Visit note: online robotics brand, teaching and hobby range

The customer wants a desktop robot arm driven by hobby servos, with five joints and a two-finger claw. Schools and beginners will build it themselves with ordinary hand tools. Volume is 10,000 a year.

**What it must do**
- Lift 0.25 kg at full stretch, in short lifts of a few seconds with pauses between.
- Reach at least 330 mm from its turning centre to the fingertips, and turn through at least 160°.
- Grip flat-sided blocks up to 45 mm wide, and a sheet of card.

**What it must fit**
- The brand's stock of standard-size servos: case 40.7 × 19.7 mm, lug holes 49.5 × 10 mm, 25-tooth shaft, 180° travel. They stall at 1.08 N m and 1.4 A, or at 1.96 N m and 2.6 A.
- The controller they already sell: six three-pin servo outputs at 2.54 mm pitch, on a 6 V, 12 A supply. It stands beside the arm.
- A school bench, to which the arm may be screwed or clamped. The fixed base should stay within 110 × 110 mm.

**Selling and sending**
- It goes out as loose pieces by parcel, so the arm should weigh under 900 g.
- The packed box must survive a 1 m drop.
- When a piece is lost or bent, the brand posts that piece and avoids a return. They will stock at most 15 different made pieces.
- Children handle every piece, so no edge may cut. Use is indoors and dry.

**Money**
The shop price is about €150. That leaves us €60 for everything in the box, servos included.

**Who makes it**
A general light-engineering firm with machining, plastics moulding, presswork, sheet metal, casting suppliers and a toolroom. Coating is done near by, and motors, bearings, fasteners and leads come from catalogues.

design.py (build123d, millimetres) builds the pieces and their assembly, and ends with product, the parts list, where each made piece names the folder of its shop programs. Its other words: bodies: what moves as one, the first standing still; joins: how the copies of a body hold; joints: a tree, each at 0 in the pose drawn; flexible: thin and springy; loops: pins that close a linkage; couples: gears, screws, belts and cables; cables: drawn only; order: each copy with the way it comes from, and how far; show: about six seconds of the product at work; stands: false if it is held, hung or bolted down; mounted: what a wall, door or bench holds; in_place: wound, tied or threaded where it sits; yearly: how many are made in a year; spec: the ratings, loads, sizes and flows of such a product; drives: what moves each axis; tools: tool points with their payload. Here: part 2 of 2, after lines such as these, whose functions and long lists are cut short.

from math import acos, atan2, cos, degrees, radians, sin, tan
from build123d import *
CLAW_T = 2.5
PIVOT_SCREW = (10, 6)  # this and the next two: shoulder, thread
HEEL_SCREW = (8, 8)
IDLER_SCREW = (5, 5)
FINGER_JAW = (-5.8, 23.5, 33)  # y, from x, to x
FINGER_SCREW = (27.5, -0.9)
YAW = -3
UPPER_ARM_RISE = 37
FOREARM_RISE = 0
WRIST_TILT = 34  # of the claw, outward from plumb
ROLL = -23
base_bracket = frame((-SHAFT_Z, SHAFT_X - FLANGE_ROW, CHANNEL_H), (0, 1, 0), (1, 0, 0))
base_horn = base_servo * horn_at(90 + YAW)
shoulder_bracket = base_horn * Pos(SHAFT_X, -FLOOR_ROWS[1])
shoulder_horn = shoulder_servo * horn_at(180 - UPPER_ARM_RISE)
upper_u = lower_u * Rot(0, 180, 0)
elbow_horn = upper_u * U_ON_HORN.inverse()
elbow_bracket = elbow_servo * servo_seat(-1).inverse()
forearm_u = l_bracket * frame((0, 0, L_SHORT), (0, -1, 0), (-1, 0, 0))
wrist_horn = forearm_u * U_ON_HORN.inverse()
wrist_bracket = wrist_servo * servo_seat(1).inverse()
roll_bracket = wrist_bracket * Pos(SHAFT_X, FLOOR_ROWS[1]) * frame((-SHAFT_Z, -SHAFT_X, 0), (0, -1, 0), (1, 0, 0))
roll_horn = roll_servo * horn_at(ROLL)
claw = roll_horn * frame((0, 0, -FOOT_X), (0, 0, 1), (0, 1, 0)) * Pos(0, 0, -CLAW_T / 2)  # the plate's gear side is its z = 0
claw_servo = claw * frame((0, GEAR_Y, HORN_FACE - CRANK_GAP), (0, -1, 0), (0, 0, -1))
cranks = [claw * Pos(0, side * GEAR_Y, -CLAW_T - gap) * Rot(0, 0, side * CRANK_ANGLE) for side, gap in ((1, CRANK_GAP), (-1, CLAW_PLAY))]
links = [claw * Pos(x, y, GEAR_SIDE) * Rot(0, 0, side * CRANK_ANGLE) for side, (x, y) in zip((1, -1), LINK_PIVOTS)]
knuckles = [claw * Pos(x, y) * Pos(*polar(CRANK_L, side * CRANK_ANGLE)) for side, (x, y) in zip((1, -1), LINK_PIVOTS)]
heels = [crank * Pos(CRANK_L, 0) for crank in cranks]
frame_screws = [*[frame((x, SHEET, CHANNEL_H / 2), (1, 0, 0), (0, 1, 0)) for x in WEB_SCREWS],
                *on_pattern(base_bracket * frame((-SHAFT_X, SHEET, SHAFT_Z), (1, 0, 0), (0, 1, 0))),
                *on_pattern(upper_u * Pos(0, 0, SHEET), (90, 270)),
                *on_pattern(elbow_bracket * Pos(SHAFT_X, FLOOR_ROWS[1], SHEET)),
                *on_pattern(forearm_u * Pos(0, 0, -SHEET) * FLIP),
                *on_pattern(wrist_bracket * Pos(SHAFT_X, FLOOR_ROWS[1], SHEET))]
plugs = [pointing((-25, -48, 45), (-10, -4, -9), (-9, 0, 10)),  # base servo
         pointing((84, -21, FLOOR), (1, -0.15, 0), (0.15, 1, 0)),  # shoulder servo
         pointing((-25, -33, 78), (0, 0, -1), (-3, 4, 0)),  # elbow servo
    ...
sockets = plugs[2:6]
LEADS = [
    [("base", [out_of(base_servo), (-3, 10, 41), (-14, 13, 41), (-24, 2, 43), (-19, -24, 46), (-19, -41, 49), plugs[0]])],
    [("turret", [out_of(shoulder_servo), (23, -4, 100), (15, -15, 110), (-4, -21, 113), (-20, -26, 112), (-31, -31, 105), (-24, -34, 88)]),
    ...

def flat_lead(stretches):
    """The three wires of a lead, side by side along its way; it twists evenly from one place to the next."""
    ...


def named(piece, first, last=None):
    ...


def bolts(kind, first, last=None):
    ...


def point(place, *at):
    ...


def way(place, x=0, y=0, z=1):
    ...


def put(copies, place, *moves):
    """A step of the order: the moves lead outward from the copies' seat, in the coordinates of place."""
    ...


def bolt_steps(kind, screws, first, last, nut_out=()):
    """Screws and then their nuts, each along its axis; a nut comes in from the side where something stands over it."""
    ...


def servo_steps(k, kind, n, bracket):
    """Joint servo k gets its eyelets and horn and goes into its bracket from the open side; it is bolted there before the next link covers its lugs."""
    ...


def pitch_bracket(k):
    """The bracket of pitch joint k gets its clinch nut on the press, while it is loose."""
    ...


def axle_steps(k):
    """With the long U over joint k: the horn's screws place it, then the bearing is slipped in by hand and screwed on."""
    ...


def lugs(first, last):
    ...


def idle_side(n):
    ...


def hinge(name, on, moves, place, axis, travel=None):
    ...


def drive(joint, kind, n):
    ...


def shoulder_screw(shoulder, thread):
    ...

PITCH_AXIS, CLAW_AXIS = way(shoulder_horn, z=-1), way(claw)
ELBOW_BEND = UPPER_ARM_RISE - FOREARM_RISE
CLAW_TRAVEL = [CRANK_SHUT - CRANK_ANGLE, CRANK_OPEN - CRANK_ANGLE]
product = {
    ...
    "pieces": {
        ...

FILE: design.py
        "Horn screw": {"bought": "ISO7045 M3x6"},
        "Claw horn screw": {"bought": "ISO7045 M3x6"},
        "Spacer screw": {"bought": "ISO7045 M3x8"},
        "Countersunk screw": {"bought": "ISO10642 M3x8"},
        "Foot screw": {"bought": "ISO7045 M3x10"},
        "Tip screw": {"bought": "ISO7045 M3x8"},
        "Claw nut": {"bought": "ISO4032 M3"},
        "Pivot screw": shoulder_screw(*PIVOT_SCREW),
        "Heel screw": shoulder_screw(*HEEL_SCREW),
        "Idler screw": shoulder_screw(*IDLER_SCREW),
        "Lock nut": {"bought": "ISO10511 M3"},
        "Distance ring": {"bought": "aluminium round spacer M4 x 2.5, plain, outside 7", "material": "aluminium", "finish": "aluminium", "grams": 0.17},
        "Servo plug": {"bought": "servo lead plug, 3 contacts at 2.54 mm, keyed, 3 A", "material": "PA6", "finish": "black plastic", "grams": 0.4},
        "Extension socket": {"bought": "servo extension lead socket, 3 pins at 2.54 mm, keyed, 3 A", "material": "PA6", "finish": "black plastic", "grams": 0.7},
        "Spiral wrap": {"bought": "spiral cable wrap 6 mm", "material": "HDPE", "finish": "black plastic", "grams": 0.3, "flexible": True},
    },
    # The claw's shoulder screws turn freely in both parts, and the plugs, sockets and wrap hang on the leads or lie on the bench; each is listed with the nearest body
    "bodies": {
        "base": ["Base channel-1", "Base channel-2", "Base bracket-1", "Standard servo case-1", *bolts("Frame", 1, 8), *lugs(1, 4), *named("Servo plug", 1, 3), *named("Servo plug", 7, 10), "Extension socket-1"],
        "turret": ["Standard servo output-1", "Disc horn-1", "Centre screw-1", *named("Horn screw", 1, 4), "Servo bracket-1", "Strong servo case-1", *lugs(5, 8), *idle_side(1)],
        "upper arm": [*named("Long U bracket", 1, 2), *bolts("Frame", 9, 10), *named("Strong servo output", 1, 2), *named("Disc horn", 2, 3), *named("Centre screw", 2, 3),
                      *named("Horn screw", 5, 12), *named("Bearing outer ring", 1, 2), *named("Servo plug", 4, 6), *named("Extension socket", 2, 4)],
        "forearm": ["Servo bracket-2", "Strong servo case-2", *lugs(9, 12), *idle_side(2), "L bracket-1", "Long U bracket-3", *bolts("Frame", 11, 18),
                    "Wrist servo output-1", "Disc horn-4", "Centre screw-4", *named("Horn screw", 13, 16), "Bearing outer ring-3", "Spiral wrap-1"],
        "wrist": [*named("Servo bracket", 3, 4), *bolts("Frame", 19, 22), "Wrist servo case-1", "Standard servo case-2", *lugs(13, 20), *idle_side(3)],
        "hand": ["Standard servo output-2", "Disc horn-5", "Centre screw-5", *named("Claw foot", 1, 2), *named("Claw horn screw", 1, 2), "Claw plate-1", *named("Foot screw", 1, 2), *named("Claw nut", 1, 2),
                 *named("Servo spacer", 1, 4), *named("Spacer screw", 1, 6), *named("Countersunk screw", 1, 2), "Standard servo case-3", *named("Lug eyelet", 21, 24)],
        "drive crank": ["Standard servo output-3", "Disc horn-6", "Centre screw-6", "Drive crank-1", *named("Claw horn screw", 3, 4), "Heel screw-1", "Lock nut-5"],
        "idler crank": ["Idler crank-1", "Heel screw-2", "Lock nut-6", "Idler screw-1", "Lock nut-7"],
        "drive link": [*named("Guide link", 1, 2), *named("Pivot screw", 1, 2), *named("Lock nut", 1, 2), "Distance ring-1"],
        "idler link": [*named("Guide link", 3, 4), *named("Pivot screw", 3, 4), *named("Lock nut", 3, 4), "Distance ring-2"],
        "drive finger": [*named("Finger", 1, 2), "Tip screw-1", "Claw nut-3"],
        "idler finger": [*named("Finger", 3, 4), "Tip screw-2", "Claw nut-4"],
    },
    # A plug is held in its socket by the spring of its three contacts, which aren't drawn
    "joins": [[f"Bearing nut-{n}", f"Servo bracket-{n}", "press"] for n in (1, 2, 3)] + [[f"Servo plug-{n + 2}", f"Extension socket-{n}", "press"] for n in (1, 2, 3, 4)],
    "joints": [
        hinge("base", "base", "turret", base_horn, [0, 0, 1], [-90 - YAW, 90 - YAW]),
        hinge("shoulder", "turret", "upper arm", shoulder_horn, PITCH_AXIS, [-UPPER_ARM_RISE, 180 - UPPER_ARM_RISE]),
        hinge("elbow", "upper arm", "forearm", elbow_horn, PITCH_AXIS, [ELBOW_BEND - 90, ELBOW_BEND + 90]),
        hinge("wrist pitch", "forearm", "wrist", wrist_horn, PITCH_AXIS, [FOREARM_RISE - WRIST_TILT, FOREARM_RISE - WRIST_TILT + 180]),
        hinge("wrist roll", "wrist", "hand", roll_horn, way(roll_horn), [-90 - ROLL, 90 - ROLL]),
        hinge("claw", "hand", "drive crank", cranks[0], CLAW_AXIS, CLAW_TRAVEL),
        hinge("idler crank", "hand", "idler crank", cranks[1], CLAW_AXIS),
        hinge("drive finger", "drive crank", "drive finger", heels[0], CLAW_AXIS),
        hinge("idler finger", "idler crank", "idler finger", heels[1], CLAW_AXIS),
        hinge("drive link", "hand", "drive link", links[0], CLAW_AXIS),
        hinge("idler link", "hand", "idler link", links[1], CLAW_AXIS),
    ],
    "loops": [{"between": [f"{side} link", f"{side} finger"], "at": point(knuckle, 0, 0, 0), "axis": CLAW_AXIS} for side, knuckle in zip(("drive", "idler"), knuckles)],
    "couples": [{"follows": "idler crank", "drive": "claw", "ratio": -1, "between": ["Idler crank-1", "Drive crank-1"]}],
    "drives": [drive("base", "Standard", 1), drive("shoulder", "Strong", 1), drive("elbow", "Strong", 2),
               drive("wrist pitch", "Wrist", 1), drive("wrist roll", "Standard", 2), drive("claw", "Standard", 3)],
    "tools": [{"on": "Finger-1", "at": point(knuckles[0], FINGER_SCREW[0], FINGER_JAW[0], CLAW_T), "payload_kg": 0.25}],
    # One rail: 6 V, 12 A, from a fused and switched supply beside the controller, whose shield takes the six plugs; the switch cuts all drives; supply and controller stand apart
    # Each servo holds its own H-bridge and reads its own potentiometer. Its lead carries ground, 6 V and a 50 Hz pulse on 26 AWG wire; there are no brakes, fans or other sensors.
    #   base         1.4 A at stall   lead 1 to Servo plug-1
    #   shoulder     2.6 A            lead 2 to Servo plug-2
    #   elbow        2.6 A            lead 3 to Servo plug-3, extension 7 to Servo plug-7
    #   wrist pitch  1.4 A            lead 4 to Servo plug-4, extension 8 to Servo plug-8
    #   wrist roll   1.4 A            lead 5 to Servo plug-5, extension 9 to Servo plug-9
    #   claw         1.4 A            lead 6 to Servo plug-6, extension 10 to Servo plug-10
    "cables": [wire for lead in LEADS for wire in flat_lead(lead)],
    # Each servo is centred before it gets its horn. Every screw without a lock nut gets thread lock; the lock nuts are set so that the claw's pivots just turn.
    "order": [
        {"put": ["Base channel-1"]},
        put(["Base channel-2"], Location(), (0, 20, 0)),
        *bolt_steps("Frame", frame_screws, 1, 4),
        put(["Base bracket-1"], base_bracket, (0, 20, 0)),
        *[step for n in (5, 6, 8, 7) for step in bolt_steps("Frame", frame_screws, n, n)],
        *servo_steps(1, "Standard", 1, base_bracket),
        put(["Centre screw-1"], base_horn, (0, 0, 12)),
        pitch_bracket(2),
        put(["@bracket 2"], base_horn, (0, 0, 20)),
        put(named("Horn screw", 1, 4), base_horn, (0, 0, 12)),
        *servo_steps(2, "Strong", 1, shoulder_bracket),
        {"group": "upper arm", "steps": [{"put": ["Long U bracket-1"]}, put(["Long U bracket-2"], upper_u, (0, 0, 20)), *bolt_steps("Frame", frame_screws, 9, 10)]},
        put(["@upper arm"], shoulder_horn, (0, 0, 0.15), (60, 0, 0)),
        *axle_steps(2),
        {"group": "forearm", "steps": [
            {"put": ["L bracket-1"]}, put(["Long U bracket-3"], forearm_u, (0, 0, 20)), *bolt_steps("Frame", frame_screws, 15, 18),
            pitch_bracket(3), put(["@bracket 3"], elbow_bracket, (-40, 0, 0)), *bolt_steps("Frame", frame_screws, 11, 14),
            *servo_steps(3, "Strong", 2, elbow_bracket)]},
        put(["@forearm"], elbow_horn, (0, 0, -0.15), (-60, 0, 0)),
        *axle_steps(3),
        {"group": "wrist", "steps": [
            *pitch_bracket(4)["steps"], put(["Servo bracket-4"], roll_bracket, (0, 20, 0)), *bolt_steps("Frame", frame_screws, 19, 22),
            *servo_steps(5, "Standard", 2, roll_bracket), put(["Centre screw-5"], roll_horn, (0, 0, 12)),
            put(named("Claw foot", 1, 2), roll_horn, (0, 0, 15)), put(named("Claw horn screw", 1, 2), roll_horn, (0, 0, 12)),
            *servo_steps(4, "Wrist", 1, wrist_bracket)]},
        put(["@wrist"], wrist_horn, (0, 0, -0.15), (-60, 0, 0)),
        *axle_steps(4),
        {"group": "claw", "steps": [
            {"put": ["Claw plate-1"]},
            put(named("Servo spacer", 1, 4), claw, (0, 0, 15)),
            put(named("Countersunk screw", 1, 2) + named("Spacer screw", 5, 6), claw, (0, 0, -12)),
            {"group": "servo 6", "steps": [{"put": ["Standard servo case-3", "Standard servo output-3"]}, put(named("Lug eyelet", 21, 22), claw_servo, (0, 0, -4), (-15, 0, 0)),
                                           put(named("Lug eyelet", 23, 24), claw_servo, (0, 0, -4), (15, 0, 0))]},
            put(["@servo 6"], claw, (0, 0, 30)),
            put(named("Spacer screw", 1, 4), claw, (0, 0, 35)),
            put(["Disc horn-6"], claw, (0, 0, -12)),
            put(["Centre screw-6"], claw, (0, 0, -12)),
            put(["Drive crank-1"], claw, (0, 0, -12)),
            put(named("Claw horn screw", 3, 4), claw, (0, 0, -12)),
            put(["Idler crank-1"], claw, (0, 0, -12)),
            put(["Idler screw-1"], claw, (0, 0, -15)),
            put(["Lock nut-7"], claw, (0, 0, 45)),
            *[step for n in (1, 2) for step in (
                {"group": f"finger {n}", "steps": [{"put": named("Finger", 2 * n - 1)}, put(named("Finger", 2 * n), claw, (0, 0, 10)),
                                                   put(named("Tip screw", n), claw, (0, 0, -12)), put(named("Claw nut", n + 2), claw, (0, 0, 10))]},
                put([f"@finger {n}"], claw, (0, 0, 15)))],
            put(named("Heel screw", 1, 2), claw, (0, 0, -20)),
            put(named("Lock nut", 5, 6), claw, (0, 0, 12)),
            put(["Guide link-1", "Guide link-3"], claw, (0, 0, -10)),
            put(named("Pivot screw", 1, 4), claw, (0, 0, -20)),
            put(named("Distance ring", 1, 2), claw, (0, 0, 15)),
            put(["Guide link-2", "Guide link-4"], claw, (0, 0, 12)),
            put(named("Lock nut", 1, 4), claw, (0, 0, 10))]},
        put(["@claw"], claw, (30, 0, 0)),
        put(named("Foot screw", 1, 2), claw, (0, 0, -15)),
        put(named("Claw nut", 1, 2), claw, (0, 0, 12)),
        {"put": ["Spiral wrap-1"], "in_place": "wound"},
        *[put(named("Servo plug", n), plugs[n - 1], (15, 0, 0)) for n in range(1, 11)],
        *[put(named("Extension socket", n), sockets[n - 1], (12, 0, 0)) for n in (1, 2, 3, 4)],
    ],
    "show": [
        {"move": {"claw": 55}, "seconds": 0.6},
        {"move": {"claw": 12}, "seconds": 0.6},
        {"move": {"shoulder": 45, "elbow": -10, "wrist pitch": 30}, "seconds": 1.1},
        {"move": {"base": 80, "wrist roll": 100}, "seconds": 1.2},
        {"move": {"shoulder": 25, "elbow": -40, "wrist pitch": 10, "wrist roll": 23}, "seconds": 1.1},
        {"move": {"claw": 55}, "seconds": 0.5},
        {"move": {"base": 0, "shoulder": 0, "elbow": 0, "wrist pitch": 0, "wrist roll": 0, "claw": 0}, "seconds": 1.3},
    ],
    "stands": False,
    "mounted": ["Base channel-1", "Base channel-2"],  # clamped by the lower flanges, or screwed through their end bores with four wood screws and washers; bench and screws aren't drawn
    "spec": {"grams": 776, "volts": 6,  # the mass is the sum of the pieces, without the extension leads' wire
             "loads": [{"joint": "shoulder", "newton_metres": 1.96}, {"joint": "elbow", "newton_metres": 1.96}, {"joint": "claw", "newton_metres": 1.08}]},  # at stall
}
